**Kick-off memo: heavy six-axis robot arm**

Our customers, car-body plants and the integrators who equip them, want a six-axis industrial robot arm for spot welding and for handling large pressings. We plan 2,000 robots a year. Sales also needs an outrigger stand for demonstrations. Stands and their tool are built singly, to order.

**What it must do**
- Carry 210 kg at a reach of 2.7 m, measured to the wrist centre. The load's centre lies 240 mm ahead of the tool flange and 270 mm off its axis.
- Turn the three main axes at 100°/s or more, and the three wrist axes at 150°/s or more.
- Turn slightly more than a full circle at the base, and still have a hard mechanical end stop.

**What it must fit**
- Tool flange to ISO 9409-1-125-6-M10.
- Our existing cabinet: 400 V three-phase, 13.5 kVA connected load, with one motor cable and one data cable to the robot.
- Fork trucks with forks 100 mm wide and 50 mm thick.
- IP65, and 10 to 55 °C.
- No more than 1,200 kg without the stand, for our customers' mezzanine floors.

**The demonstration stand**
- It stands free on a floor that may not be drilled, with its feet inside a 4 m by 4 m plot, and comes apart for transport.
- Its tool presents a capsule 48 mm in diameter.

**Cost**
Works cost of €25,000 for the robot, without cabinet or stand.

**Shop and suppliers**
We have machining, gear cutting, grinding, hardening, sheet-metal work, welding, painting and assembly. Outside firms offer forging, all the usual casting methods, extrusion, plastics and rubber moulding, sintering, springs, hydraulics, electronics and cable making. Drives and bearings come from the trade.

---

**1. What the load asks of each axis**

The payload weighs 2.06 kN. Its centre lies 215 + 240 = 455 mm beyond the wrist centre and 270 mm off the axis, so it can swing out to √(455² + 270²) = 529 mm from the wrist centre. The arm's own masses are estimates: link arm 230 kg, forearm 150 kg, wrist 80 kg.

| Axis | Static load at full stretch, kN m | Rated / peak, kN m |
|---|---|---|
| A2 | 5.9 payload + 4.8 arm = 10.7 | 5.4 / 13.5 |
| A3 | 3.6 payload + 1.0 arm = 4.6 | 4.9 / 12 |
| A4, A5 | 2.06 × √(0.455² + 0.27²) = 1.1 | 1.3 / 3.2 |
| A6 | 2.06 × 0.27 = 0.56 | 0.78 / 1.9 |

A1 carries no weight, only inertia. With about 3,250 kg m² at full stretch, its 12 kN m peak reaches 123°/s in about 0.6 s.

**2. A2 needs help**

Unaided, A2 would hold twice its rated torque. Lifting 10.7 kN m at 115°/s (2.0 rad/s) also takes 21 kW, and the cabinet has 13.5 kVA. So a cylinder pulls the link arm back up.

- Bore 60 and rod 40 leave 1,571 mm². At 200 bar that gives 31 kN, on a 210 mm lever with the arm nearly level: 6.6 kN m.
- A2 is left with about 4.1 kN m and 8 kW.
- With the arm upright the lever is only 38 mm, so the cylinder hardly disturbs it.

A coil spring loses. To pull 24 to 31 kN over 259 mm it needs a rate of 30 N/mm, and so about 1 m of total deflection. The pins come within 569 mm of each other. Two nitrogen accumulators on the cylinder's manifold do the same job beside the barrel. Hot gas brings 250 bar, and a burst disc opens at 330 bar.

**3. A link arm on one side only**

A two-sided fork would share the load, but it needs a second shoulder bearing where the A2 motor sits. I put the link arm on the right, about 225 mm off the middle plane. The resulting twist is 440 kg × 9.81 × 0.225 = 1.0 kN m, and a load swung out to the left adds 2.06 × 0.529 = 1.1 kN m. At the waist, a closed box about 254 by 154 mm with 14 mm walls carries both at about 2 MPa, and bending at full stretch adds about 10 MPa. The stress round the arm's openings has still to be worked out.

**4. No motors in the wrist**

Three 9.5 kg motors at the wrist would raise A3's load from 4.6 to about 5.0 kN m, against 4.9 rated, and would need moving cables there. I put them behind the elbow, where they help to balance the forearm.

- Three 25 × 2.5 mm tubular shafts run forward. Three 19-tooth pinions turn 105-tooth wheels on concentric shafts.
- A shaft supported only at its ends, 0.93 m apart, would whirl at (π/2)·√(EI/m)/L² = 75 Hz, or 4,500 rpm. The A5 shaft runs at 6,800. A steady bearing near the front of each shaft raises the limit to an estimated 8,800 rpm, still to be tested.
- A5 is driven through one mitre pair. A6 is driven through two mitre pairs with three spur gears between them.
- The price is that the wrist axes are coupled, and the controller must correct for it.

**5. Two motor types for six axes**

The cost aim decides this. A1 to A3 share one 24 N m, 5,400 rpm motor, and A4 to A6 share one of 8 N m and 7,000 rpm. The ratios do the matching: 257, 267 and 253 to 1 on the main axes, and about 221, 238 and 154 to 1 in the wrist. At 85% efficiency A2 gets 24 × 267 × 0.85 = 5.4 kN m. Cycloidal reducers are bought complete with their main bearings, so each joint needs little more than a bored seat and two bolt rings.

**6. More than a turn, with a stop**

A fixed stop would end A1 short of 360°. Here a cam on the column meets a post that itself slides 14° each way in a curved slot. Contact comes at 186.6° each way, just past the 185° working limit.

**7. Iron near the ground, aluminium further out**

- Base, column, link arm and wrist body are ductile iron. It is more than twice as stiff as aluminium, and the wrist neck has no room to grow.
- Forearm and swing frame are A356. In iron the same walls would weigh 2.6 times as much, with A3 already above nine-tenths of its rating.
- All six are sand castings. Their hollow shapes need cores, and 2,000 a year pays for patterns. Welded boxes would need long seams and stress relief on every robot.

**8. Two plugs, six motors**

Motor wires rise through a 68 mm guard tube in the hollow A1 reducer. Two sets end in the column, and the other four run up inside the hollow link arm to the elbow. Six resolver cables would not fit one data plug, so a converter board at the base digitises them. Rubber seals close the main joints, liquid gasket the oil joints, and foam strips the connector box.

**9. Standing free**

At full stretch the tipping moment is about 13 kN m. Jack screws 1,565 mm out put the tipping edge 1.13 m from the middle, and 1,658 kg then resists with 18 kN m. With the jacks evenly set, one outrigger tip carries up to 16.3/4 + 13/(2 × 1.565) = 8.2 kN. That bends the 120 × 140 × 6 section to about 70 MPa at its outer bolt. If the stand rocks on two opposite tips, one carries 16.3/2 + 4.2 = 12.3 kN, which makes about 105 MPa; S355 yields at 355. The outriggers unbolt for transport.

**Making**

- Sand cast and machined: the six large bodies. Draft is mostly 1.5°, with 3 mm or more of stock on most machined faces.
- Gravity die cast: the two wrist covers.
- Turned, hobbed and case-hardened: pinions, wheels and spur gears in 16MnCr5.
- Turned and ground: wrist shafts and bearing carriers in 42CrMo4.
- Cut from plate, bar, tube and section: stand, stops, fork loops, and most of the cylinder.
- Bought: reducers, motors, mitre gears, bearings, seals, accumulators and sockets.

**Assembly and service**

1. Weld and level the stand, if there is one.
2. Join column, A1 reducer and base, and bolt them down. Fit the A1 motor.
3. Fit the A2 reducer and motor, then the link arm.
4. Build the forearm with its A3 drive and bolt it on.
5. Fit the steady bearings, then the wrist from the root outward.
6. Push in the drive shafts and fit the rear motors.
7. Pin on the counterbalance without pressure, then fill it.
8. Lay the cables and fit the connector box, then the tool.
9. Fill with oil and zero the axes with the gauge cartridges.

The rear motors slide off their splines, and the large motors bring their pinions out with them. Each motor takes its brake along, so the load must come off and a bolt-on prop hold the arm first, against rising as well as falling: without its load, a level arm is pulled up with 6.6 − 4.8 = 1.8 kN m, and with hot gas 8.3 − 4.8 = 3.5. This need is missed so far: where the prop bolts on, and what it must carry for each axis, has to be worked out. The counterbalance must be emptied before its pins are pulled.

**Check against the brief**

The model below lacks three things that hold up the robot's release: an A1 stop strong enough for full speed, the service prop, and the tool flange's tolerances. The cylinder's fill, A3's load and the cost, all still to be settled, hold it up too. The speed limit, not yet worked out, holds up the stand's.

| Target | Verdict |
|---|---|
| 210 kg | Met statically, by these estimates, with the load in front, except on A3, where it isn't shown: 94% of rating is too close for estimated masses, so forearm and wrist have to be weighed before release, and lightened if A3 comes out over. Partly missed with the load held level behind the robot: with the link arm 30° forward, A2 holds 1.5 from weight + 4.2 from the cylinder = 5.7 kN m, 6% over its rating, and more when the gas is hot. Hot gas makes it 1.5 + 5.3 = 6.8, and a fill low enough for that, by a quarter, would leave A2 10.7 − 5.0 = 5.7 at full stretch. So the controller sets A2's brake, good for 45 N m × 267 = 12 kN m, in every hold behind the robot that lasts over 5 s |
| 2.7 m reach | Met as rounded: 350 + 1,150 cos 5° + 1,201 = 2,696 mm |
| 100 and 150°/s | Met by the gearing, on a bolted foundation: the slowest are 112 and 172°/s. To be tested with the full load far out, where A2 to A5 briefly need up to 1.8 times their motors' rated power, and behind the robot, where A2 needs 5.7 × 2.0 / 0.85 = 13.4 kW, 2.2 times its motor's 6 kW, and 2.7 times with hot gas. Just missed there with hot gas: the cabinet's 13.5 kVA hold A2 to 13.5 × 0.85 / 6.8 = 1.69 rad/s, or 97°/s, even before losses in motor and cabinet. So the cylinder's fill must come down: a tenth less makes 1.5 + 4.8 = 6.3 kN m and 104°/s before those losses, and leaves A2 10.7 − 5.9 = 4.8 at full stretch. How much less the losses call for has to be worked out |
| Over a full turn, with a stop | Range met: 185° each way. Stop too weak: full speed at full stretch brings ½ × 3,250 × 2.15² = 7.5 kJ, and the 30 mm post, which bends at about 200 kN, would have to give 37 mm. Post, cam and a crushable buffer have to be sized for this, and the slot and the base round it lengthened to match: 37 mm at the post's 288 mm radius is 7.4°, which would otherwise end A1 at 179°; stop impact to be tested |
| Tool flange | Met in its sizes: six M10 on a 125 mm circle, pilots of 160 and 80 mm, a 10 mm pin hole. The standard's tolerances for them aren't in the model yet and must be added |
| 400 V, 13.5 kVA | To be tested: the motors add up to 26 kW, so the controller limits what they, the brakes and the cabinet itself draw together to 13.5 kVA, and slows the axes where it must |
| One motor and one data cable | Met: one socket takes all 37 power, brake and earth wires, the other the 8 wires for data and the converter board's supply |
| Forks 100 × 50 | Met: the loops are 126 wide, and 114 high above the screw heads; the base's cone leaves 106 of that width at the bottom. Balance on the forks to be tested |
| IP65, 10 to 55 °C | To be tested; at the wrist's right-hand joint a sealed ball bearing alone would have to keep water out, so a lip seal 4 mm wide sits outside it, where 5 mm of width is free. Servo motors are usually rated at 40 °C, so their maker must be asked what torque is left at 55 °C |
| 1,200 kg | To be weighed: estimate 1,068 kg |
| Free stand on a 4 m plot | Met for slow moves: 3.24 m across, and the outriggers unbolt; a sudden brake stop is to be tested |
| 48 mm capsule | Met: it slides into the 50 mm bore with 2 mm of play, where nothing would hold it, so two M6 set screws with nylon tips press it against the far wall |
| €25,000 | Not costed, which has to be done from suppliers' prices before release; two motor types, bought reducers and sand castings serve it |

Weak spots: the free stand cannot take full-speed moves, because A2's peak torque and the cylinder together can add 13.5 + 6.6 − 10.7 = 9.4 kN m to the tipping moment, and the reserve is only about 5. On the stand a safety-rated speed limit, which may need an extra module in the cabinet, must keep the robot slow; how slow has to be worked out from a brake stop at full stretch. The resolvers sit on the motors, so they do not see wind-up in the gears; it has to be measured under load, and the controller set to correct it.

design.py (build123d, millimetres) builds the pieces and their assembly, and ends with product, the parts list, where each made piece names the folder of its shop programs. Its other words: bodies: what moves as one, the first standing still; joins: how the copies of a body hold; joints: a tree, each at 0 in the pose drawn; stops: copies that meet at the end of a range; loops: pins that close a linkage; couples: gears, screws, belts and cables; followers: pushed along until they touch; order: each copy with the way it comes from, and how far; show: about six seconds of the product at work; pushed: stays until it is moved on; yearly: how many are made in a year; spec: the ratings, loads, sizes and flows of such a product; drives: what moves each axis; tools: tool points with their payload; harnesses: wires and cables with their ends, holds and runs, cut to length; tolerances: datums, sizes and fits that matter, by piece. Part 1 of 5:

FILE: design.py
"""Six-axis industrial robot, 210 kg at 2.7 m, on an outrigger stand.

Each link has its own frame: x forward, y to the robot's left, z up. Round pieces lie along their own z.
"""

import math
from bisect import bisect
from collections import defaultdict
from dataclasses import dataclass
from functools import cache
from itertools import accumulate

from build123d import *


X, Y, Z = Vector(1, 0, 0), Vector(0, 1, 0), Vector(0, 0, 1)
ON_BASE = (Align.CENTER, Align.CENTER, Align.MIN)


# ---------------------------------------------------------------- kinds of size

def facing(at, way, across=None):
    """The plane through at that looks along way."""
    return Plane(origin=at, x_dir=across or (Y if abs(way.X) > 0.9 else X), z_dir=way)


def polar(radius, angle):
    return radius * math.cos(math.radians(angle)), radius * math.sin(math.radians(angle))


def on(plane, points):
    return [plane.from_local_coords(p) for p in points]


def ring(plane, circle, count, start=None):
    """Points on a bolt circle; they straddle the plane's x unless start is given."""
    return on(plane, [polar(circle / 2, (180 / count if start is None else start) + 360 * k / count) for k in range(count)])


def corners(x, y):
    return [(x, y), (-x, y), (-x, -y), (x, -y)]


@dataclass
class Seat:
    """A round machined face or bore, depth below the face at. The blank has a hole of cored, and stands stock above that face."""
    name: str
    at: Plane
    d: float
    depth: float = 0
    cored: float = 0
    stock: float = 0
    lead: float = 0  # chamfer at the mouth of a fit


@dataclass
class Pocket:
    """An oblong machined face or slot; length lies along the x of at."""
    name: str
    at: Plane
    length: float
    width: float
    radius: float
    depth: float = 0
    stock: float = 0
    holed: bool = False  # it lies round a hole


@dataclass
class Track:
    """A curved slot about the z of at, that runs angle each way from its x."""
    name: str
    at: Plane
    radius: float
    angle: float
    width: float
    depth: float
    stock: float = 0


@dataclass
class Holes:
    """Like holes, entered against way: drilled, tapped, reamed or flat (counterbores and spot faces)."""
    name: str
    spots: list
    way: Vector
    d: float
    depth: float
    kind: str = "drilled"
    stock: float = 0
    fine: float = 0  # pitch of a fine thread
    drilled: float = 0  # depth of a tap drill that goes on as a passage

    @property
    def pitch(self):
        return self.fine or METRIC[self.d][0]

    @property
    def drill(self):
        """Diameter and full depth of the drilled hole."""
        if self.kind == "tapped":
            return round(self.d - self.pitch + 0.01, 1), self.drilled or self.depth + 2.5 * self.pitch
        return (self.d - 0.3, self.depth + 1) if self.kind == "reamed" else (self.d, self.depth)

    @property
    def point(self):
        """Length of the drill's point: 140 degrees, or 118 on large drills."""
        return 0 if self.kind == "flat" else self.drill[0] / 2 / math.tan(math.radians(70 if self.d <= 25 else 59))


@dataclass
class Screws:
    """A pattern of screws. The spots lie on the tapped face, and the heads bear grip above it, along way."""
    name: str
    spots: list
    way: Vector
    m: int
    length: int
    grip: float
    kind: str = "Cap screw"

    def heads(self, above=0):
        return [Vector(p) + self.way * (self.grip + above) for p in self.spots]

    def tapped(self, depth=None, drilled=0):
        return Holes(self.name, self.spots, self.way, self.m, depth or math.ceil(self.length - self.grip + 1.5 * METRIC[self.m][0]), "tapped", drilled=drilled)

    def clear(self, stock=0):
        return Holes(self.name, self.heads(), self.way, METRIC[self.m][1], self.grip + 0.5, stock=stock)

    def sunk(self, depth, d=None):
        return Holes(f"heads of {self.name}", self.heads(), self.way, d or METRIC[self.m][2] + 1.5, 0, "flat", depth)


@dataclass
class Turned:
    """A turned piece from z = start: (diameter, up to z) outside and inside, with chamfered ends."""
    start: float
    outside: list
    inside: list = ()
    chamfer: float = 0.5

    @property
    def end(self):
        return self.outside[-1][1]


@dataclass
class Teeth:
    module: float
    count: int
    start: float
    end: float
    shift: float = 0

    @property
    def tip(self):
        return self.module * (self.count + 2 + 2 * self.shift)


@dataclass(frozen=True)
class Reducer:
    """A cycloidal reducer: the back of its case flange lies at z = 0, its output face at length. Bolt rings: circle, count, thread."""
    flange_d: float
    flange_t: float
    case_d: float
    back: float
    length: float
    case_bolts: tuple
    out_bolts: tuple
    pilot: float
    carrier_d: float
    bore: float


@dataclass(frozen=True)
class Cycloid:
    """The two stages inside a main reducer."""
    bearing_d: float
    pins: int
    pin_circle: float
    pin_d: float
    throw: float
    module: float
    sun: int
    planet: int
    shift: float
    cam_d: float
    post_d: float
    post_circle: float

    @property
    def crank_radius(self):
        return self.module * (self.sun + self.planet) / 2

    @property
    def ratio(self):
        return 1 + self.pins * self.planet / self.sun


@dataclass(frozen=True)
class Motor:
    """A servo motor with its flange face at z = 0 and its shaft toward +z."""
    square: float
    body: float
    length: float
    flange_t: float
    spigot: float
    bolt_circle: float
    bolt: int
    stator_d: float
    rotor_d: float
    shaft_d: float
    nose: float


@dataclass(frozen=True)
class Fitting:
    """A split, flanged conduit fitting that stands on z = 0."""
    bore: float
    length: float
    span: float
    width: float


# ---------------------------------------------------------------- axes and pose

DECK_TOP = 190
SHOULDER_OUT, SHOULDER_UP = 350, 675
LINK_LENGTH = 1150
ELBOW_DROP, FOREARM_LENGTH = 41, 1200
FLANGE_OUT = 215
BASE_HEADING = -135
POSE = {"A1": 41, "A2": -73, "A3": 124, "A4": 128, "A5": 57, "A6": -150}
RANGE = {"A1": (-185, 185), "A2": (-140, -5), "A3": (-120, 155), "A4": (-350, 350), "A5": (-125, 125), "A6": (-350, 350)}

BASE = Pos(0, 0, DECK_TOP) * Rot(0, 0, BASE_HEADING)
COLUMN = BASE * Rot(0, 0, POSE["A1"])
LINK = COLUMN * Pos(SHOULDER_OUT, 0, SHOULDER_UP) * Rot(0, POSE["A2"] + 90, 0)
FOREARM = LINK * Pos(0, 0, LINK_LENGTH) * Rot(0, POSE["A3"] - 90, 0) * Pos(0, 0, -ELBOW_DROP)
ROOT = FOREARM * Pos(FOREARM_LENGTH, 0, 0)
WRIST = ROOT * Rot(POSE["A4"], 0, 0)
SWING = WRIST * Rot(0, POSE["A5"], 0)
FLANGE = SWING * Rot(POSE["A6"], 0, 0)
ALONG = facing((0, 0, 0), X)  # lays a round piece along a link's x

# ---------------------------------------------------------------- standards and fits

# thread: pitch, clearance hole, cap head, key
METRIC = {3: (0.5, 3.4, 5.5, 2.5), 4: (0.7, 4.5, 7, 3), 6: (1, 6.6, 10, 5), 8: (1.25, 9, 13, 6), 10: (1.5, 11, 16, 8),
          12: (1.75, 13.5, 18, 10), 16: (2, 17.5, 24, 14), 20: (2.5, 22, 30, 17), 24: (3, 25, 36, 19)}
HEXAGON = {6: (10, 4, 5.2), 16: (24, 10, 14.8), 20: (30, 12.5, 18), 24: (36, 15, 21.5)}  # across flats, head, nut
BEARINGS = {"6902": (15, 28, 7), "6804": (20, 32, 7), "6008": (40, 68, 15), "6816": (80, 100, 10), "22210": (50, 90, 23),
            "NJ202": (15, 35, 11), "NKIA5902": (15, 28, 18)}
CIRCLIPS = {12: (1, 11.5, 1.1, 1.8), 15: (1, 14.3, 1.1, 2.2), 35: (1.5, 33, 1.6, 3.9), 40: (1.75, 37.5, 1.85, 4.4), 50: (2, 47, 2.15, 5.1),
            80: (2.5, 76.5, 2.65, 7.4)}  # DIN 471: thickness, groove, groove's width, ring's width
BORE_CIRCLIP = (3, 93.5, 3.15, 7.6)  # DIN 472, 90
LIP_SEALS = {15: (26, 7), 25: (40, 7), 40: (62, 7), 50: (72, 8), 58: (80, 8), 60: (90, 8), 80: (100, 10)}  # DIN 3760
PLUG = (12, 1.5, 12, 17, 3)  # DIN 908: thread, pitch, length, collar, its thickness
BUFFER = (36, 20, 8, 12)  # diameter, height, stud, its length
CARTRIDGE = (14, 18, 8, 8)
DRAFT, STOCK = 1.5, 3
PILOT_PLAY, PRESS = 0.04, 0.04
RING_FIT = 0.011  # a shaft in the inner ring of a small bearing
HEAVY_PRESS = 0.08  # ground, in H7: where the fit alone holds a piece
BACKLASH, QUENCH_PLAY = 0.12, 0.12  # a spline that is hardened after broaching has more play
SQUEEZE = 0.15  # of a seal's section
FOAM_W, FOAM_T, FOAM_GAP = 4, 3, 2  # the foam strips are squeezed by a third
FLUTES, FLUTE_R, FLUTE_DEPTH, SPLINE_PLAY = 6, 2.6, 1.4, 0.04

# ---------------------------------------------------------------- stand

DECK_T, FLOOR_T, FLOOR_GAP = 25, 10, 10
DECK_REACH, DECK_CORNER = 520, 85
FLOOR_REACH, STAND_WINDOW = 460, 380  # the A1 drain plug is reached through the window
BEAM_W, BEAM_H, BEAM_WALL, BEAM_START, BEAM_END = 120, 140, 6, 280, 1620
BEAM_UP = FLOOR_GAP + FLOOR_T
BEAM_BOLTS, BEAM_BOLT_UP = (400, 545), 42
CHEEK_T, CHEEK_END, CHEEK_GAP = 20, 590, BEAM_W + 2
CRUSH_SLEEVE = (30, 4)  # carries a bolt's clamp force across a hollow section
CHEEK_H = DECK_TOP - DECK_T - BEAM_UP
TIP_BLOCK, TIP_AT, JACK_SPAN, JACK_LENGTH = (60, 96, 20), 1565, 60, 120
ARM_W, ARM_H, ARM_WALL, ARM_START, ARM_END = 60, 80, 5, 300, 515
FOOT_SLEEVE_L = ARM_H - 2 * ARM_WALL - 0.5
FOOT_AT, FOOT_ANGLES = 485, (24, 156, 204, 336)
FOOT_D, FOOT_H, FOOT_STUD = 80, 20, 180
PAD, PAD_T = 120, 12
QUARTERS = [Rot(0, 0, a) for a in (0, 90, 180, 270)]

# ---------------------------------------------------------------- bought drives

# The reducers and the wrist's input gears run in oil, the mitre and transfer gears in grease; all their joint faces take liquid gasket
A1_UNIT = Reducer(480, 79, 400, 12, 121, (444, 18, 16), (250, 18, 16), 140, 320, 84)
A2_UNIT = Reducer(390, 30, 330, 12, 120, (362, 24, 12), (200, 18, 16), 100, 256, 36)
A3_UNIT = Reducer(316, 26, 270, 12, 105, (293, 20, 12), (170, 18, 12), 100, 208, 30)
A4_UNIT = Reducer(236, 36, 190, 6, 80, (214, 16, 8), (144, 12, 10), 90, 164, 56)
A5_UNIT = Reducer(192, 18, 160, 12, 80, (176, 16, 8), (104, 12, 10), 70, 132, 40)
A6_UNIT = Reducer(196, 22, 156, 18, 42, (176, 12, 8), (100, 12, 8), 50, 128, 20)
A1_GEARS = Cycloid(368, 58, 352, 10, 2, 2.5, 56, 40, 0, 52, 66, 244)
A2_GEARS = Cycloid(300, 56, 284, 8, 1.6, 2, 12, 57, 0.4, 44, 64, 176)
A3_GEARS = Cycloid(246, 56, 232, 6, 1.3, 1.5, 12, 54, 0.4, 36, 52, 144)
PLANET_Z, REAR_WEB_Z, DISC_Z, DISC_T, FRONT_WEB_Z = (-10, 6), (10, 32), (35, 54), 18, 75
MAIN_BEARING_W, MAIN_SEAL_W, JOURNAL, PILOT_H, CASE_SETBACK, RUN = 16, 8, 14, 4, 4, 0.05
WRIST_RATIO = {"A4": 40, "A5": 44, "A6": 58}
BIG_MOTOR = Motor(190, 172, 180, 16, 180, 215, 12, 160, 104, 50, 16)  # IEC 60072 flange FF215
SMALL_MOTOR = Motor(126, 122, 225, 12, 110, 130, 8, 104, 64, 20, 8)  # IEC 60072 flange FF130
SPIGOT_H, TERMINAL_BOX, SOCKET_X, SOCKET_MOUTH = 4, (76, 56, 30), 19, 46
MAIN_SPLINE, MAIN_SPLINE_L, SMALL_SPLINE, SMALL_SPLINE_L, TUBE_SPLINE, SLEEVE_SPLINE = 20, 22, 15, 22, 35, 50

# where the units lie, each in the frame of the link that carries its case
RING_FACE, CHEEK_FACE, ELBOW_FACE = 381, 60, -128
A1_CASE = facing((0, 0, RING_FACE), -Z)
A2_CASE = facing((SHOULDER_OUT, CHEEK_FACE, SHOULDER_UP), -Y)
A3_CASE = facing((0, ELBOW_FACE, ELBOW_DROP), -Y)
A4_AT, A5_AT, A6_AT = -325, 138, 150
A4_CASE, A5_CASE, A6_CASE = ALONG.offset(A4_AT), facing((0, A5_AT, 0), -Y), ALONG.offset(A6_AT)
# and their output faces, in the frame of the link that is bolted there
A1_OUT = A1_CASE.offset(A1_UNIT.length)
A2_OUT = facing((0, CHEEK_FACE - A2_UNIT.length, 0), -Y)
A3_OUT = facing((0, ELBOW_FACE - A3_UNIT.length, LINK_LENGTH), -Y)
A4_OUT, A5_OUT, A6_OUT = A4_CASE.offset(A4_UNIT.length), A5_CASE.offset(A5_UNIT.length), A6_CASE.offset(A6_UNIT.length)


def turned_over(plane):
    return facing(plane.origin, -plane.z_dir, plane.x_dir)


def bolt_ring(name, plane, bolts, length, grip, kind="Cap screw"):
    return Screws(name, ring(plane, *bolts[:2]), plane.z_dir, bolts[2], length, grip, kind)


def motor_screws(seat, motor, length):
    return bolt_ring("motor screws", seat, (motor.bolt_circle, 4, motor.bolt), length, motor.flange_t)


def fitting_screws(seat, fitting, length=12):
    return Screws("fitting screws", on(seat, [(-fitting.span / 2, 0), (fitting.span / 2, 0)]), seat.z_dir, 6, length, FITTING_T)


def bracket_screws(seat):
    return Screws("bracket screws", on(seat, BRACKET_HOLES), seat.z_dir, 6, 16, BRACKET_T)


def port(name, seats, m, depth, face_d, stock, **more):
    """Threads for plugs, buffers and cartridges that look one way, in spot faces where there is stock."""
    spots, way = [s.origin for s in seats], seats[0].z_dir
    return [*[Holes(name, spots, way, face_d, 0, "flat", stock)] * bool(stock), Holes(name, spots, way, m, depth, "tapped", **more)]


def oil_port(seat, stock, passage):
    return port("oil port", [seat], PLUG[0], PLUG[2] + 3, PLUG[3] + 3, stock, fine=PLUG[1], drilled=passage)


def gauge_port(seat, stock):
    return port("gauge cartridge", [seat], CARTRIDGE[2], CARTRIDGE[3] + 2, CARTRIDGE[0] + 4, stock)


def motor_seat(seat, wall, stock=0):
    """Spigot seat, lip seal seat and shaft way for a large motor."""
    seal_d, seal_w = LIP_SEALS[BIG_MOTOR.shaft_d]
    floor = seat.offset(-SPIGOT_H - 1)
    return [Seat("motor spigot", seat, BIG_MOTOR.spigot, SPIGOT_H + 1, 0, stock, 0.5), Seat("seal seat", floor, seal_d, seal_w + 1, lead=0.5),
            Seat("shaft way", floor.offset(-seal_w - 1), BIG_MOTOR.shaft_d + 6, wall - SPIGOT_H - seal_w)]


HUB_WEB, ELBOW_WEB, BASE_TOP_T = 25, 22, 30
A1_CASE_SCREWS = bolt_ring("A1 case screws", A1_CASE, A1_UNIT.case_bolts, 100, A1_UNIT.flange_t)
A1_OUT_SCREWS = bolt_ring("A1 carrier screws", A1_OUT, A1_UNIT.out_bolts, 50, BASE_TOP_T)
A2_CASE_SCREWS = bolt_ring("A2 case screws", A2_CASE, A2_UNIT.case_bolts, 50, A2_UNIT.flange_t, "Painted screw")
A2_OUT_SCREWS = bolt_ring("A2 carrier screws", A2_OUT, A2_UNIT.out_bolts, 50, HUB_WEB)
A3_CASE_SCREWS = bolt_ring("A3 case screws", A3_CASE, A3_UNIT.case_bolts, 50, A3_UNIT.flange_t, "Painted screw")
A3_OUT_SCREWS = bolt_ring("A3 carrier screws", A3_OUT, A3_UNIT.out_bolts, 40, ELBOW_WEB)

# ---------------------------------------------------------------- conduit fittings

FITTING_T = 6
TRUNK_FITTING, ARM_FITTING, LOOP_FITTING = Fitting(43, 24, 106, 84), Fitting(34, 24, 72, 56), Fitting(34, 84, 72, 56)
BRACKET_T, BRACKET_W, BRACKET_H, BRACKET_FOOT, BRACKET_RISE, BRACKET_EYE, BRACKET_BEND = 6, 90, 87, 62, 56, 46, 6
BRACKET_HOLES = [(-48, -14), (-48, 14)]
BRACKET_SEAT = facing((0, 0, BRACKET_RISE), X)
HOLDER_SPAN, HOLDER_FOOT, HOLDER_RING, HOLDER_TILT = 76, 6, (0, -28, 38), 20

# ---------------------------------------------------------------- base

BASE_TOP = RING_FACE - A1_UNIT.length
FOOT_SQUARE, FOOT_CORNER, FOOT_T = 690, 110, 30
BASE_CONE = [(0, 10), (310, 10), (310, FOOT_T + 2), (252, 50, 60), (204, 190, 200), (196, BASE_TOP + STOCK), (0, BASE_TOP + STOCK)]
BASE_ROOM = [(0, -30), (240, -30), (236, 36, 40), (184, 186, 180), (180, BASE_TOP - BASE_TOP_T - STOCK, 20), (36, BASE_TOP - BASE_TOP_T - STOCK),
             (34, BASE_TOP + 30), (0, BASE_TOP + 30)]
TOWER_BACK, TOWER_FRONT, TOWER_W = -330, -150, 256
TUNNEL, TUNNEL_UP, BULKHEAD = (176, 184), 137, -240
TOWER_FACE = facing((TOWER_BACK, 0, 145), -X)
BASE_FITTING = facing((BULKHEAD, 0, 100), -X)
FOOT_BOLTS = Screws("foot bolts", [(x, y, 0) for x, y in corners(302, 256) + corners(256, 302)], Z, 24, 55, FOOT_T, "Hexagon bolt")
FOOT_PINS, FOOT_PIN = [(0, -322, 0), (60, 322, 0)], (20, 50)
LOOP_W, LOOP_H, LOOP_WALL, LOOP_LENGTH = 150, 150, 12, 40
LOOP_UP = 44
LOOPS = [facing((x, y, LOOP_UP), Z) for x, y in corners(180, 290)]
LOOP_HOLES = [(0, -30), (0, 30)]
LOOP_SCREWS = Screws("fork loop screws", [p for seat in LOOPS for p in on(seat, LOOP_HOLES)], Z, 12, 35, LOOP_WALL)
STOP_RADIUS, STOP_TRAVEL = 288, 14
STOP_SEAT = facing((-STOP_RADIUS, 0, BASE_TOP), Z, Y)
STOP_POST, STOP_POST_H = (28, 7), 80
TRAILING_STOP = Turned(-15.7, [(43.6, 10), (30, STOP_POST_H - 1), (20, STOP_POST_H + 18)], chamfer=1)  # it bears in the base and in the cover
STOP_COVER, STOP_COVER_T, STOP_COVER_BACK = (256, 114), 10, 15
STOP_COVER_HOLES = [(-111, 28), (111, 28)]
STOP_SCREWS = Screws("stop cover screws", on(STOP_SEAT, STOP_COVER_HOLES), Z, 12, 110, STOP_POST_H + STOP_COVER_T)
CAM_T, CAM_OUTLINE = 20, [(203, -62, 6), (240, -62, 10), (262, -22, 20), (318, -22, 16), (318, 22, 16), (262, 22, 20), (240, 62, 10), (203, 62, 6)]
A1_GAUGE = facing((-226, 96, BASE_TOP - 1), Z)
A1_DRAIN = facing((60, 0, BASE_TOP - BASE_TOP_T), -Z)  # it opens under the reducer's pilot, beside the tube's seal
BOX, BOX_T, BOX_SLEEVE = (244, 222, 146), 4, (14, 2.5)
PANEL_OUT = BOX[2] + FOAM_GAP
PANEL = TOWER_FACE.offset(PANEL_OUT)  # its y points down
BOX_HOLES = [(-102, 92), (102, 92), (-102, -72), (102, -72)]
BOX_SCREWS = Screws("box screws", on(TOWER_FACE, BOX_HOLES), -X, 8, 160, PANEL_OUT)
BOARD, BOARD_T, BOARD_AT, BOARD_RISE = (140, 84), 1.6, -42, 14
BOARD_CORNER, BOARD_HOLES = 3, corners(65, 37)
BOARD_SOCKETS = [*[(19.4 * (k - 2.5), 26) for k in range(6)], (47, -25)]  # six resolvers, then supply and data
BOARD_WINDOW = (118, 72)
LID, LID_ROOM, LID_T = (180, 110, 25), (148, 92, 11), 3
LID_REBATE = (LID_ROOM[0] + 2 * FOAM_W, LID_ROOM[1] + 2 * FOAM_W, LID_ROOM[2] + FOAM_W)
LID_HOLES = corners(84, 36)
MOTOR_SOCKET, MOTOR_SOCKET_AT, MOTOR_SOCKET_CUT, MOTOR_SOCKET_HOLES = (140, 43, 29), (-34, 46), (112, 35), corners(65, 16)  # heavy-duty size 24 B
DATA_SOCKET_AT, DATA_SOCKET_D, DATA_SOCKET_HOLES = (74, 42), 20, corners(12, 12)  # M23
EARTH_AT, SOCKET_TAIL = (70, 84), 10
BASE_CUTS = [
    Seat("foot", facing((0, 0, 0), -Z), 940, cored=460, stock=STOCK),
    Holes("locating pins", FOOT_PINS, -Z, FOOT_PIN[0] + 0.1, FOOT_T + 4, "reamed"),
    A1_OUT_SCREWS.sunk(STOCK + 1, 28), A1_OUT_SCREWS.clear(), *oil_port(A1_DRAIN, STOCK + 1, BASE_TOP_T + STOCK + 1),
    Pocket("top", facing((-66, 0, BASE_TOP), Z), 550, 410, 40, stock=STOCK),
    Seat("A1 pilot", turned_over(A1_OUT), A1_UNIT.pilot, PILOT_H + 1, 66, lead=0.5),
    Seat("seal seat", turned_over(A1_OUT).offset(-PILOT_H - 1), LIP_SEALS[80][0], LIP_SEALS[80][1] + 1, 66, lead=0.5),
    Seat("tube way", turned_over(A1_OUT).offset(-16), 86, 20, 66),
    Track("stop slot", facing((0, 0, BASE_TOP), Z, -X), STOP_RADIUS, STOP_TRAVEL, 44, -TRAILING_STOP.start),
    *[Pocket("fork loop pad", seat, LOOP_LENGTH + 30, LOOP_W, 12, stock=STOCK + 8) for seat in LOOPS],
    FOOT_BOLTS.clear(), LOOP_SCREWS.tapped(), STOP_SCREWS.tapped(), *gauge_port(A1_GAUGE, 1),
    BOX_SCREWS.tapped(), fitting_screws(BASE_FITTING, TRUNK_FITTING).tapped()]

# ---------------------------------------------------------------- rotating column

# x, bottom, top, left, right, fullness of the right and the left half
COLUMN_ROWS = [(-508, 556, 700, 66, 122, (6, 3)), (-390, 524, 699, 92, 125, (6, 3.3)), (-307, 458, 692, 132, 127, (7, 4)), (-200, 404, 698, 176, 127, (7, 4)),
               (-70, 394, 721, 213, 126, (6, 4)), (35, 394, 766, 227, 76, (5, 4)), (118, 394, 828, 232, 46, (3, 4)), (230, 404, 872, 230, 34, (3, 4.5)),
               (340, 448, 884, 222, 30, (3, 5)), (558, 466, 882, 214, 30, (3, 5))]
COLUMN_ENDS = dict(start=69, end=205)
COLUMN_WALL = 15
COLUMN_RING = [(0, RING_FACE - STOCK), (240, RING_FACE - STOCK), (240, 424, 30), (170, 466, 120), (0, 472)]
GEAR_ROOM_D, GEAR_ROOM_TOP, COLUMN_FLOOR = 364, 422, 438
HUB_CLEAR, SHOULDER_MOUTH, CHEEK_TOP = 215, 300, 878
CHEEK_SLANT = facing((SHOULDER_OUT, 186, SHOULDER_UP), Vector(0.25, 1, 0.12).normalized(), Vector(1, -0.25, 0))
HORN_LUGS = [(-352, 503, 74), (-405, 537, 48)]  # x, z, diameter
PIVOT = (-438, 630)
HORN_D, HORN_FACE, HORN_BOSS_L, HORN_BORE = 136, -175, 72, 48
BALANCER_Y = -220
HATCH = [(-266, -114, 40), (-60, -114, 40), (-14, -76, 30), (44, -46, 24), (50, 118, 50), (-266, 114, 40)]
WINDOW = [(40, 650, 16), (-320, 630, 10), (-70, 490, 24)]
FRONT_LEDGE = [(190, 418), (340, 424, 6), (340, 468, 6), (190, 468)]
REAR_LEDGE = [(44, 450), (130, 450), (106, 579, 6), (48, 579, 6)]
REAR_BUFFER = facing((76, -104, 574), Z)
CABLE_PORT = (84, 130, 40, -8, 540)
A1_PINION_TEETH, CENTRE_TEETH = Teeth(2.5, 17, 18, 40), Teeth(2.5, 103, -36, -16)
A1_MOTOR = facing((-CENTRE_TEETH.module * (A1_PINION_TEETH.count + CENTRE_TEETH.count) / 2, 0, 452), Z)
A2_MOTOR = facing((SHOULDER_OUT, 97, SHOULDER_UP), Y)
COLUMN_FITTING = facing((0, 0, COLUMN_FLOOR), Z, Y)
SHOULDER_BRACKET = facing((200, -216, 416), -Y)
HORN_SEAT = facing((PIVOT[0], HORN_FACE, PIVOT[1]), -Y)
A2_GAUGE = facing((SHOULDER_OUT, 78, 876), Z)
A1_PLUGS = [facing((x, y, COLUMN_FLOOR), Z) for x, y in ((8, 92), (-34, -70))]  # filler and vent
A2_PLUGS = [facing((SHOULDER_OUT, 96, SHOULDER_UP + side * 114), Y) for side in (1, -1)]  # filler and drain
GUARD_TUBE = Turned(-55, [(80 + HEAVY_PRESS, -41), (86, -36), (80, 6), (CIRCLIPS[80][1], 6 + CIRCLIPS[80][2]), (80, 146)], [(68, 146)], 1)
A1_PINION = Turned(-MAIN_SPLINE_L, [(MAIN_SPLINE, 0), (26, A1_PINION_TEETH.start), (A1_PINION_TEETH.tip, A1_PINION_TEETH.end)])
A2_PINION_TEETH = Teeth(A2_GEARS.module, A2_GEARS.sun, 10, 28, A2_GEARS.shift)
A2_PINION = Turned(-MAIN_SPLINE_L, [(MAIN_SPLINE, A2_PINION_TEETH.start), (A2_PINION_TEETH.tip, A2_PINION_TEETH.end)])
COLUMN_CUTS = [
    Seat("ring face", A1_CASE, 496, cored=GEAR_ROOM_D - 8, stock=STOCK),
    Seat("A1 case seat", A1_CASE, A1_UNIT.case_d, A1_UNIT.back + 1, GEAR_ROOM_D - 8, lead=1),
    Seat("tube collar", facing((0, 0, GEAR_ROOM_TOP), -Z), 110, cored=66, stock=STOCK),
    Seat("tube seat", facing((0, 0, GEAR_ROOM_TOP), -Z), 80, 18, 66, lead=0.5), A1_CASE_SCREWS.tapped(),
    *motor_seat(A1_MOTOR, 34, STOCK), Pocket("A1 motor face", A1_MOTOR, 193, 193, 30, stock=STOCK, holed=True), motor_screws(A1_MOTOR, BIG_MOTOR, 30).tapped(17, 19.7),
    fitting_screws(COLUMN_FITTING, TRUNK_FITTING).tapped(),
    *[cut for seat in A1_PLUGS for cut in oil_port(seat, 0, 22)], *port("buffer", [REAR_BUFFER], BUFFER[2], BUFFER[3] + 2, BUFFER[0] + 4, STOCK + 1),
    Seat("cheek face", A2_CASE, 404, cored=310, stock=STOCK),
    Seat("A2 case seat", A2_CASE, A2_UNIT.case_d, A2_UNIT.back + 1, 310, lead=1), A2_CASE_SCREWS.tapped(),
    Seat("horn face", HORN_SEAT, HORN_D + 10, 0, 40, STOCK), Seat("pivot seat", HORN_SEAT, HORN_BORE, HORN_BOSS_L + 2, 40, lead=1),
    bracket_screws(SHOULDER_BRACKET).tapped(),
    Seat("A2 motor face", A2_MOTOR, 262, stock=STOCK + 1), *motor_seat(A2_MOTOR, 24), motor_screws(A2_MOTOR, BIG_MOTOR, 30).tapped(17, 19.7),
    *[cut for seat in A2_PLUGS for cut in oil_port(seat, 2, 24)], *gauge_port(A2_GAUGE, 8)]

# ---------------------------------------------------------------- link arm

# z, half width, inner side, outer side (both to the right of the middle plane), fullness
LINK_ROWS = [(-70, 203, 50, 312, 4), (40, 205, 52, 314, 4), (152, 195, 62, 316, 4), (283, 171, 102, 317, 4.5), (415, 148, 137, 316, 5), (546, 134, 150, 314, 5),
             (677, 127, 158, 312, 5), (808, 126, 165, 310, 5), (940, 135, 170, 308, 5), (1045, 154, 170, 306, 5), (1130, 165, 170, 305, 6), (1316, 166, 170, 305, 6)]
LINK_END, LINK_PARTING = 166, 225
LINK_WALL = 14
SKIRT_FACE = 12
BOWL = [(0, -SKIRT_FACE - STOCK), (192, -SKIRT_FACE - STOCK), (198, LINK_PARTING), (0, LINK_PARTING)]
BOWL_ROOM = [(0, 88), (176, 88, 25), (180, LINK_PARTING + 20), (0, LINK_PARTING + 20)]
MOUTH = [(-92, -240), (-92, -178), (-170, -105, 300), (-335, 85), (-335, -240)]  # y, z
MOUTH_D, ELBOW_RECESS_D, NOTCH, CORE_HOLE = 250, 244, (120, 975), (46, 790)
ROD_PIN_AT, LUG_D, LUG_SIDES, PIN_DRILL, PIN_NECK = polar(220, 176), 110, (142, 298), 39.5, (42, 52)
FORK_SLOT, FORK_W = [(-300, 110), (-214, 110, 10), (-192, 76, 10), (-150, 76), (-150, -110), (-300, -110)], 48
FRONT_LUG = [(170, 0), (252, 0, 6), (250, 40, 40), (196, 112), (170, 112)]
FRONT_BUFFER = facing((228, -19, 0.6), -Z)
REAR_LUG, REAR_LUG_D = polar(272, 137), 76
ELBOW_LUG_R, ELBOW_LUG_D, ELBOW_LUG_ANGLES = 205, 40, (-104, -82)
HOLDER_SEAT = facing((0, A3_OUT.origin.Y - ELBOW_WEB, LINK_LENGTH - 101), -Y)
HOLDER_SCREWS = Screws("holder screws", on(HOLDER_SEAT, [(-HOLDER_SPAN / 2, 0), (HOLDER_SPAN / 2, 0)]), -Y, 6, 16, HOLDER_FOOT)
PIN_SEAT = facing((ROD_PIN_AT[0], -LUG_SIDES[1], ROD_PIN_AT[1]), -Y)
ELBOW_PLUG = facing((165, -LINK_PARTING + 8, LINK_LENGTH + 40), X)  # it closes a blind port: the elbow is filled and drained at the forearm
DRESS_HOLES = [*on(turned_over(A2_OUT).offset(STOCK), [polar(158, a) for a in (50, 76, 104, 130)]), *ring(turned_over(A3_OUT).offset(STOCK), 264, 4)]
LINK_CUTS = [
    Seat("skirt", facing((0, SKIRT_FACE, 0), Y), 394, cored=330, stock=STOCK + 1),
    Seat("A2 output face", turned_over(A2_OUT), 290, stock=STOCK), Seat("A2 pilot", turned_over(A2_OUT), A2_UNIT.pilot, PILOT_H + 1, lead=0.5),
    Seat("A3 output face", turned_over(A3_OUT), 240, stock=STOCK), Seat("A3 pilot", turned_over(A3_OUT), A3_UNIT.pilot, PILOT_H + 1, lead=0.5),
    A2_OUT_SCREWS.sunk(STOCK + 1, 26), A2_OUT_SCREWS.clear(STOCK + 1),
    Seat("elbow screw face", A3_OUT.offset(ELBOW_WEB), 236, stock=STOCK), A3_OUT_SCREWS.clear(), HOLDER_SCREWS.tapped(),
    Seat("pin face", PIN_SEAT, 60, stock=STOCK + 2), Holes("pin way", [PIN_SEAT.offset(STOCK).origin], -Y, PIN_DRILL, 138 + STOCK),
    Seat("pin seat", PIN_SEAT, 40, 137, PIN_DRILL, lead=0.5), Seat("neck seat", PIN_SEAT, PIN_NECK[0], PIN_NECK[1] + 3, 40, lead=1),
    *oil_port(ELBOW_PLUG, 0, 34), *port("buffer", [FRONT_BUFFER], BUFFER[2], BUFFER[3] + 2, BUFFER[0] + 4, 0),
    Holes("dress pack", DRESS_HOLES[:4], Y, METRIC[8][1], 40), Holes("dress pack", DRESS_HOLES[4:], Y, METRIC[8][1], 80)]

# ---------------------------------------------------------------- counterbalance: z runs from the pivot toward the rod pin

PIN_CENTRE = (COLUMN.inverse() * LINK * Pos(ROD_PIN_AT[0], BALANCER_Y, ROD_PIN_AT[1])).position
PIVOT_CENTRE = Vector(PIVOT[0], BALANCER_Y, PIVOT[1])
BALANCER = COLUMN * facing(PIVOT_CENTRE, (PIN_CENTRE - PIVOT_CENTRE).normalized(), Y).location
SHORTEST = 569
DRAWN_OUT = (PIN_CENTRE - PIVOT_CENTRE).length - SHORTEST
STROKE, BORE, ROD_D, ROD_THREAD = 262, 60, 40, 24
# Nitrogen 130 bar, oil 150 bar with the link upright: 200 bar and 6.6 kN m with it level, 250 bar when hot
PIVOT_PIN = Turned(-70, [(HORN_BORE + HEAVY_PRESS, 0), (50 + PRESS / 2, 56.5), (60, 82)], chamfer=1)
PIVOT_SPACER = Turned(0, [(58, 33.5)], [(50.2, 33.5)])
EYE_FLAT = 58
REAR_EYE = Turned(-40, [(140, 40)], [(80, -11.5), (90, 11.5), (BORE_CIRCLIP[1], 11.5 + BORE_CIRCLIP[2]), (90, 40)], 1)
BARREL_D, BARREL_END, VENT = 75, 352, (4, 66)
MANIFOLD, MANIFOLD_START, MANIFOLD_END, GALLERY_AT = (90, 252), 318, 380, 359
MANIFOLD_REBATE = (20, 24)  # clears the column's ring with the link arm back
ACCUMULATOR_OUT, ACCUMULATOR_PORT = 103, (18, 1.5, 14)
ACCUMULATOR = [(0, -14), (9, -14), (9, 0), (19, 0), (19, 34), (42, 40, 20), (63, 82, 70), (63, 152, 70), (42, 194, 20), (16, 200), (16, 212), (0, 212)]
ACCUMULATOR_ROOM = [(0, -14), (4, -14), (4, 40), (39, 46, 16), (57, 84, 64), (57, 150, 64), (39, 188, 16), (0, 194)]
GLAND = Turned(366, [(BORE - PILOT_PLAY, 370), (55.2, 374), (BORE - PILOT_PLAY, MANIFOLD_END), (88, 394), (56, 412)],
               [(ROD_D + 0.08, 384), (48, 390), (ROD_D + 0.08, 412)])
PISTON = Turned(60, [(BORE - 0.1, 71), (52, 77), (BORE - 0.1, 90)], [(ROD_THREAD, 90)])
ROD_EYE_D, ROD_EYE_W, ROD_EYE_NECK, NEEDLE = 84, 40, 62, (40, 50, 30)
ROD_END = SHORTEST - ROD_EYE_NECK
PISTON_ROD = Turned(PISTON.start, [(ROD_THREAD, PISTON.end - 6), (20, PISTON.end), (ROD_D, ROD_END), (20, ROD_END + 6), (ROD_THREAD, ROD_END + 30)], chamfer=1.5)
ROD_PIN = Turned(-136, [(NEEDLE[0], -PIN_NECK[1]), (PIN_NECK[0] + HEAVY_PRESS, 0), (52, 5)], chamfer=1)
PIVOT_PIN_CUTS, ROD_PIN_CUTS = ([Holes("puller thread", [(0, 0, pin.end)], Z, 20, 26, "tapped")] for pin in (PIVOT_PIN, ROD_PIN))
GLAND_SCREWS = bolt_ring("gland screws", Plane.XY.offset(MANIFOLD_END), (73, 4, 8), 30, 14)
ACCUMULATOR_SEATS = [facing((0, side * ACCUMULATOR_OUT, MANIFOLD_START), -Z) for side in (1, -1)]
GALLERY_ENDS = [facing((0, side * MANIFOLD[1] / 2, GALLERY_AT), Y * side) for side in (1, -1)]
GAUGE_SEAT = facing((MANIFOLD[0] / 2, 76, GALLERY_AT), X)
MANIFOLD_CUTS = [
    Seat("barrel seat", facing((0, 0, MANIFOLD_START), -Z), BARREL_D + 0.2, BARREL_END - MANIFOLD_START),
    Holes("accumulator ports", [s.origin for s in ACCUMULATOR_SEATS], -Z, ACCUMULATOR_PORT[0], ACCUMULATOR_PORT[2] + 3, "tapped", fine=ACCUMULATOR_PORT[1], drilled=44),
    Seat("gland seat", Plane.XY.offset(MANIFOLD_END), BORE, MANIFOLD_END - BARREL_END + 1, lead=1), GLAND_SCREWS.tapped(),
    *[Holes("oil gallery", [s.origin], s.z_dir, PLUG[0], PLUG[2] + 3, "tapped", fine=PLUG[1], drilled=depth) for s, depth in zip([*GALLERY_ENDS, GAUGE_SEAT], (100, 100, 45))],
    *[Pocket("rebate", facing((MANIFOLD[0] / 2, s.origin.Y, (MANIFOLD_START + MANIFOLD_END) / 2), X), 2 * MANIFOLD_REBATE[0], 90, 12, MANIFOLD_REBATE[1]) for s in GALLERY_ENDS]]
ROD_EYE_CUTS = [Seat("bearing seat", Plane.XY.offset(ROD_EYE_W / 2), NEEDLE[1], ROD_EYE_W + 0.5, lead=0.5),
                Holes("rod thread", [(-ROD_EYE_NECK, 0, 0)], -X, ROD_THREAD, 33, "tapped", drilled=42)]

# ---------------------------------------------------------------- forearm: x from the elbow, z from the A4 line

REAR_FACE, NOSE_FACE = -192, 751
# x, bottom, top, half width, fullness
FOREARM_ROWS = [(REAR_FACE - STOCK, -165, 190, 130, 5.5), (-20, -158, 204, 127, 5), (150, -142, 182, 123, 4.5), (235, -133, 160, 121, 4.2),
                (400, -119, 129, 119, 3.2), (560, -116, 118, 117, 2.3), (660, -118, 118, 119, 2), (NOSE_FACE + STOCK, -119, 119, 118, 2)]
FOREARM_WALL, REAR_WALL, NOSE_WALL, ELBOW_ROOM = 9, 24, 30, (-94, 82)
ELBOW_BOSS_D, MOTOR_WELL = 322, 206
PADS = [(-167, 44, 215), (208, 44, 202), (505, 34, 136)]  # x, length, top
PAD_W, PAD_HOLES = 104, 70
SHAFT_RADIUS, SHAFT_ANGLES = 93, {"A4": 270, "A5": 45, "A6": 135}
SHAFTS = {axis: polar(SHAFT_RADIUS, angle) for axis, angle in SHAFT_ANGLES.items()}
WRIST_MOTORS = {axis: facing((REAR_FACE, *spot), -X) for axis, spot in SHAFTS.items()}
SOCKETS_TURNED = {"A4": -90, "A5": 180, "A6": 180}
A3_MOTOR = facing((0, 100, ELBOW_DROP), Y)
CROSSING = [facing((296, side * 120, 106), Y * side) for side in (-1, 1)]
MOTOR_BRACKET = facing((-176, 131, -104), Y, -X)
EAR_D = 44
A3_GAUGE, A3_FILLER = facing((0, ELBOW_FACE - 1, ELBOW_DROP + 172), -Y), facing((-46, -118, 201), Z)
A3_PINION_TEETH = Teeth(A3_GEARS.module, A3_GEARS.sun, 205, 223, A3_GEARS.shift)
A3_SHAFT = Turned(-MAIN_SPLINE_L, [(MAIN_SPLINE, 176), (25, 190), (15, A3_PINION_TEETH.start), (A3_PINION_TEETH.tip, A3_PINION_TEETH.end)])
A3_SEAL_SEAT = A3_CASE.offset(-32)
DRIVE_TUBE, DRIVE_START, DRIVE_END = (25, 2.5), REAR_FACE + SMALL_MOTOR.nose + 0.5, 745
DRIVE_HUB = Turned(0, [(DRIVE_TUBE[0], 10), (DRIVE_TUBE[0] - 2 * DRIVE_TUBE[1] - 0.2, 24)], [(SMALL_SPLINE - 2 * FLUTE_DEPTH - 0.2, 24)])
STEADY_AT, STEADY_SEAT, STEADY_WAY = 607, (38, 24), 36
JOURNAL_L = DRIVE_END - STEADY_AT
DRIVE_NOSE = Turned(0, [(BEARINGS["6804"][0] + RING_FIT, JOURNAL_L + 0.5), (23, JOURNAL_L + 2), *[(d, JOURNAL_L + 2 + z) for d, z in DRIVE_HUB.outside]])
DRIVE_NOSE_CUTS = [Holes("pilot hole", [(0, 0, 0)], -Z, DRIVE_HUB.inside[0][0], SMALL_SPLINE_L + 10)]
DRIVE_TUBE_L = DRIVE_END - DRIVE_START - DRIVE_HUB.outside[0][1] - DRIVE_NOSE.outside[2][1]
STEADY_L = NOSE_FACE - STEADY_AT
STEADY = Turned(0, [(STEADY_WAY - 0.6, STEADY_L - STEADY_SEAT[1]), (STEADY_SEAT[0] + PRESS, STEADY_L - 3), (STEADY_WAY, STEADY_L - 0.3)],
                [(BEARINGS["6804"][1] - RING_FIT, BEARINGS["6804"][2]), (28, STEADY_L - 0.3)], 0.3)


def elbow_buffer(limit, lug, side):
    """The seat of the buffer that the link arm's lug meets one degree past that limit of A3."""
    angle = lug + limit + side - 90
    (x, z), (u, w) = polar(ELBOW_LUG_R, angle), polar(1, angle - 90 * side)
    back = ELBOW_LUG_D / 2 + BUFFER[1]
    return facing((x - u * back, -149, ELBOW_DROP + z - w * back), Vector(u, 0, w), Y)


ELBOW_BUFFERS = [elbow_buffer(RANGE["A3"][1], ELBOW_LUG_ANGLES[1], 1), elbow_buffer(RANGE["A3"][0], ELBOW_LUG_ANGLES[0], -1)]
BUFFER_THREADS = [Holes("buffer", [seat.origin], seat.z_dir, BUFFER[2], BUFFER[3] + 2, "tapped") for seat in ELBOW_BUFFERS]

# ---------------------------------------------------------------- wrist: x from its centre

ROOT_START, ROOT_END, ROOT_FLOOR, ROOT_D, ROOT_SPIGOT, RING_SPIGOT, WHEEL_ROOM = NOSE_FACE - FOREARM_LENGTH, -365, -388, 236, 130, 180, 168
ROOT_BLANK = Turned(ROOT_START - 6, [(ROOT_SPIGOT - PILOT_PLAY, ROOT_START), (ROOT_D, ROOT_END)], chamfer=1)
GEAR_RING = Turned(ROOT_END - 4, [(RING_SPIGOT - PILOT_PLAY, ROOT_END), (ROOT_D, A4_AT)], [(WHEEL_ROOM, A4_AT - A4_UNIT.back - 0.5), (A4_UNIT.case_d, A4_AT)], 1)
ROOT_BOLTS = (208, 8, 10)
ROOT_SCREWS = bolt_ring("root screws", Plane.XY.offset(ROOT_START), ROOT_BOLTS, 90, 70)
A4_CASE_SCREWS = bolt_ring("A4 case screws", Plane.XY.offset(ROOT_END), A4_UNIT.case_bolts, 90, A4_AT - ROOT_END + A4_UNIT.flange_t, "Painted screw")
ROOT_PLUG, A4_GAUGE = facing((0, 114, -345), Y), facing((-115, 0, -345), -X)
# Roller bearings carry the overhung pinions and the cross shafts; the rib of each inner ring faces its gear
PINION_ROOM, ROLLER_W = BEARINGS["NJ202"][1:]
ROLLER_SEAT = SMALL_SPLINE + RING_FIT
ROOT_CUTS = [
    Seat("ring seat", Plane.XY.offset(ROOT_END), RING_SPIGOT, 4.5, lead=0.5), Seat("wheel room", Plane.XY.offset(ROOT_END - 4.5), WHEEL_ROOM, ROOT_END - ROOT_FLOOR - 4.5),
    *[cut for x, y in SHAFTS.values() for cut in (
        Seat("front bearing seat", facing((x, y, ROOT_END), Z), PINION_ROOM, ROOT_END - ROOT_FLOOR + ROLLER_W, lead=0.4),
        Seat("seal seat", facing((x, y, ROOT_FLOOR - ROLLER_W), Z), LIP_SEALS[15][0], LIP_SEALS[15][1] + 1, lead=0.3),
        Seat("rear bearing seat", facing((x, y, ROOT_START), -Z), *BEARINGS["6902"][1:], lead=0.4))],
    Holes("pinion ways", [(x, y, ROOT_FLOOR) for x, y in SHAFTS.values()], Z, 23, ROOT_FLOOR - ROOT_START),
    Seat("lightening", facing((0, 0, ROOT_BLANK.start), -Z), 112, 56), ROOT_SCREWS.sunk(14, 17), ROOT_SCREWS.clear(), A4_CASE_SCREWS.tapped()]
GEAR_RING_CUTS = [
    *[Seat("pinion room", facing((x, y, A4_AT), Z), PINION_ROOM, A4_AT - GEAR_RING.start + 0.5) for x, y in SHAFTS.values()],
    Holes("A4 case screws", ring(Plane.XY.offset(A4_AT), *A4_UNIT.case_bolts[:2]), Z, METRIC[8][1], A4_AT - ROOT_END + 0.5),
    *oil_port(ROOT_PLUG, 5, 32), *gauge_port(A4_GAUGE, 4)]
NOSE = ALONG.offset(NOSE_FACE)
FOREARM_CUTS = [
    Seat("A3 case face", A3_CASE, ELBOW_BOSS_D + 2, cored=250, stock=8), Seat("A3 case seat", A3_CASE, A3_UNIT.case_d, A3_UNIT.back + 1, 250, lead=1),
    Seat("seal seat", A3_CASE.offset(-18), LIP_SEALS[25][0], 14, stock=STOCK), Seat("shaft way", A3_SEAL_SEAT, 29, 6), A3_CASE_SCREWS.tapped(),
    Pocket("A3 motor face", A3_MOTOR, 198, 198, 32, stock=STOCK, holed=True), Seat("motor spigot", A3_MOTOR, BIG_MOTOR.spigot, SPIGOT_H + 1, 110, lead=0.5),
    motor_screws(A3_MOTOR, BIG_MOTOR, 35).tapped(24),
    *[fitting_screws(seat, ARM_FITTING).tapped(24) for seat in CROSSING], bracket_screws(MOTOR_BRACKET).tapped(24),
    Holes("dress pack", [(p.X, -p.Y, p.Z) for p in bracket_screws(MOTOR_BRACKET).spots], -Y, METRIC[6][1], 40),
    Pocket("rear face", facing((REAR_FACE, 0, 25), -X), 300, 420, 32, stock=STOCK + 2),
    *[cut for seat in WRIST_MOTORS.values() for cut in (
        Seat("motor spigot", seat, SMALL_MOTOR.spigot, SPIGOT_H + 1, lead=0.5), Seat("shaft way", seat.offset(-SPIGOT_H - 1), 36, REAR_WALL - SPIGOT_H),
        motor_screws(seat, SMALL_MOTOR, 30).tapped(REAR_WALL + 3))],
    Seat("nose face", NOSE, 250, cored=116, stock=STOCK + 2), Seat("root seat", NOSE, ROOT_SPIGOT, 8, 116, lead=1),
    *[Seat("steady seat", facing((NOSE_FACE, *spot), X), *STEADY_SEAT, lead=0.5) for spot in SHAFTS.values()],
    Holes("steady ways", [(NOSE_FACE, *spot) for spot in SHAFTS.values()], X, STEADY_WAY, STEADY_L + 1), bolt_ring("root screws", NOSE, ROOT_BOLTS, 90, 70).tapped(),
    *[Holes("load pad", [(x, side * PAD_HOLES / 2, top) for side in (-1, 1)], Z, 8, 12, "tapped") for x, length, top in PADS],
    *gauge_port(A3_GAUGE, STOCK + 3), *oil_port(A3_FILLER, 0, 44)]

WHEEL_W, WHEEL_AT = 12, {"A4": -345, "A5": -363, "A6": -382}
WHEEL_SPLINE = {"A4": SLEEVE_SPLINE, "A5": TUBE_SPLINE, "A6": SMALL_SPLINE}
WHEEL_TEETH = {axis: Teeth(1.5, 105, z, z + WHEEL_W) for axis, z in WHEEL_AT.items()}
PINION_TEETH = {axis: Teeth(1.5, 19, z - 1, z + WHEEL_W + 0.5) for axis, z in WHEEL_AT.items()}


def pilot_bore(spline):
    return spline - 2 * FLUTE_DEPTH - 0.2


def grooved(d, z):
    """The steps of a shaft up to a circlip that bears on a face at z, from below."""
    return [(d, z - CIRCLIPS[d][2]), (CIRCLIPS[d][1], z)]


TUBE_START, MITRE_BACK, MITRE_FRONT, BIG_MITRE_BACK, REAR_BEARING = -368, 28, 16, 40, -236
HUB_D, SMALL_BEARING_W = 19, BEARINGS["6902"][2]
# A lip seal round the bend tube and one inside it keep the input gears' oil out of the mitre gears' grease
TUBE_SEAL, INNER_SEAL = REAR_BEARING + BEARINGS["6008"][2] + LIP_SEALS[40][1] + 1, TUBE_START + SMALL_BEARING_W + LIP_SEALS[15][1] + 1
INNER_FRONT, INNER_D = -MITRE_BACK - BEARINGS["NKIA5902"][2], 22  # the needles lie next to the mitre gear, and the balls take its thrust
WHEELS = {axis: Turned(t.start, [(t.tip, t.end)], [(pilot_bore(WHEEL_SPLINE[axis]), t.end)]) for axis, t in WHEEL_TEETH.items()}
WHEELS["A6"] = Turned(WHEEL_AT["A6"], [*WHEELS["A6"].outside, (HUB_D, TUBE_START)], [(pilot_bore(SMALL_SPLINE), TUBE_START)])
PINION_START = DRIVE_END + 0.5 - SMALL_SPLINE_L - FOREARM_LENGTH
PINIONS = {axis: Turned(PINION_START, [*grooved(15, ROOT_START), (15, ROOT_FLOOR - ROLLER_W), (ROLLER_SEAT, ROOT_FLOOR), (HUB_D, t.start), (t.tip, t.end)])
           for axis, t in PINION_TEETH.items()}
BEND_TUBE = Turned(TUBE_START, [*grooved(TUBE_SPLINE, WHEEL_AT["A5"]), (TUBE_SPLINE, WHEEL_TEETH["A5"].end), *grooved(40, REAR_BEARING), (40, -BIG_MITRE_BACK), (TUBE_SPLINE, -MITRE_BACK)],
                   [(28, TUBE_START + SMALL_BEARING_W), (LIP_SEALS[15][0], INNER_SEAL), (24, INNER_FRONT), (BEARINGS["NKIA5902"][1] - RING_FIT, -MITRE_BACK)], 0.3)
INNER_SHAFT = Turned(-386, [*grooved(15, WHEEL_AT["A6"]), (15, INNER_SEAL + 2), (INNER_D, INNER_FRONT - 2), (18, INNER_FRONT), (ROLLER_SEAT, -MITRE_FRONT)])
MITRE_MODULE, BIG_MITRE, SMALL_MITRE = 2, (32, 11, MITRE_BACK, BIG_MITRE_BACK, 47, TUBE_SPLINE), (22, 10, MITRE_FRONT, MITRE_BACK, HUB_D, SMALL_SPLINE)  # teeth, face, front, back, hub, spline

# the three spur gears under the oval cover: z runs from the wrist's middle plane to its right
SIDE = facing((0, 0, 0), -Y)
GEAR_FLOOR, GEAR_TOP, COVER_FACE = 72, 88, 92
SPUR_TEETH = {"first": Teeth(1.5, 54, 74, GEAR_TOP), "idler": Teeth(1.5, 26, 74, GEAR_TOP), "last": Teeth(1.5, 26, 74, GEAR_TOP)}
IDLER_AT = 1.5 * (SPUR_TEETH["first"].count + SPUR_TEETH["idler"].count) / 2
LAST_AT = IDLER_AT + 1.5 * (SPUR_TEETH["idler"].count + SPUR_TEETH["last"].count) / 2
IDLER_SIDE, LAST_SIDE = facing((IDLER_AT, 0, 0), -Y), facing((LAST_AT, 0, 0), -Y)
IDLER_NEEDLE, IDLER_WASHER, IDLER_ROOT = (12, 18, 12), (12.1, 26, 1), (16, 11)  # HK 1212, AS 1226
IDLER_TOP = GEAR_TOP + IDLER_WASHER[2]
SPURS = {name: Turned(GEAR_FLOOR, [(HUB_D, t.start), (t.tip, t.end)], [(pilot_bore(SMALL_SPLINE), t.end)]) for name, t in SPUR_TEETH.items()}
SPURS["idler"] = Turned(GEAR_FLOOR + 0.2, [(22, 74), (SPUR_TEETH["idler"].tip, GEAR_TOP)], [(IDLER_NEEDLE[1], GEAR_TOP)])
IDLER_PIN = Turned(GEAR_FLOOR - IDLER_ROOT[1], [(IDLER_ROOT[0] - 1.5, GEAR_FLOOR - IDLER_ROOT[1] + 1.2), (IDLER_ROOT[0] + PRESS, GEAR_FLOOR),
                                                (12, IDLER_TOP), (CIRCLIPS[12][1], IDLER_TOP + CIRCLIPS[12][2]), (12 - PILOT_PLAY, 103)])  # the oval cover bears its end and keeps it in

CROSS_SHAFT = Turned(MITRE_FRONT, [(ROLLER_SEAT, MITRE_BACK + ROLLER_W), (18, GEAR_FLOOR - ROLLER_W), (ROLLER_SEAT, GEAR_TOP),
                                   (CIRCLIPS[15][1], GEAR_TOP + CIRCLIPS[15][2]), (ROLLER_SEAT, COVER_FACE)])
HEAD_D, HEAD_RIGHT, HEAD_LEFT, QUILL_D = 128, 52, A5_AT - A5_UNIT.length, 50
QUILL_NOSE, QUILL_BORE = (44, 36), [(BEARINGS["NJ202"][1], MITRE_BACK + ROLLER_W), (24, GEAR_FLOOR - ROLLER_W), (BEARINGS["NJ202"][1], GEAR_FLOOR)]
BEND_HUB = Turned(MITRE_BACK, [QUILL_NOSE, (QUILL_D - PILOT_PLAY, HEAD_RIGHT), (80, 70), (85, GEAR_FLOOR)], QUILL_BORE)
SET_SCREW, QUILL_GROOVE = (6, 10), 46  # it locks the quill against the mitre gear's thrust
QUILL_LOCK = facing((A6_AT - A6_UNIT.back - 0.5, -QUILL_GROOVE, 0), X)
QUILL = Turned(MITRE_BACK, [QUILL_NOSE, (QUILL_D + PRESS, QUILL_GROOVE - 3.05), (2 * (QUILL_LOCK.origin.X - SET_SCREW[1] - LAST_AT), QUILL_GROOVE + 3.05),
                            (QUILL_D + PRESS, 69), (54, GEAR_FLOOR)], QUILL_BORE)
HUB_SCREWS = bolt_ring("hub screws", Plane.XY.offset(HEAD_RIGHT), (64, 4, 6), 25, 13)
HUB_CUTS = [HUB_SCREWS.sunk(7, 11), HUB_SCREWS.clear()]

# x, half width, half height, fullness
NECK_ROWS = [(-236, 59, 59, 2), (-215, 56, 55, 2.1), (-170, 51, 46.5, 2.4), (-100, 50, 45, 2.6), (-20, 49, 46, 2.6)]
NECK_FLANGE_D, NECK_FLANGE_T, NECK_CORE = 168, 17, 58
A4_OUT_SCREWS = bolt_ring("A4 carrier screws", A4_OUT, A4_UNIT.out_bolts, 30, NECK_FLANGE_T - 2, "Painted screw")
A5_OUT_SCREWS = bolt_ring("A5 carrier screws", turned_over(A5_OUT), A5_UNIT.out_bolts, 100, 86)
CAP_SEAT, END_CAP = ALONG.offset(43), (72, 7)
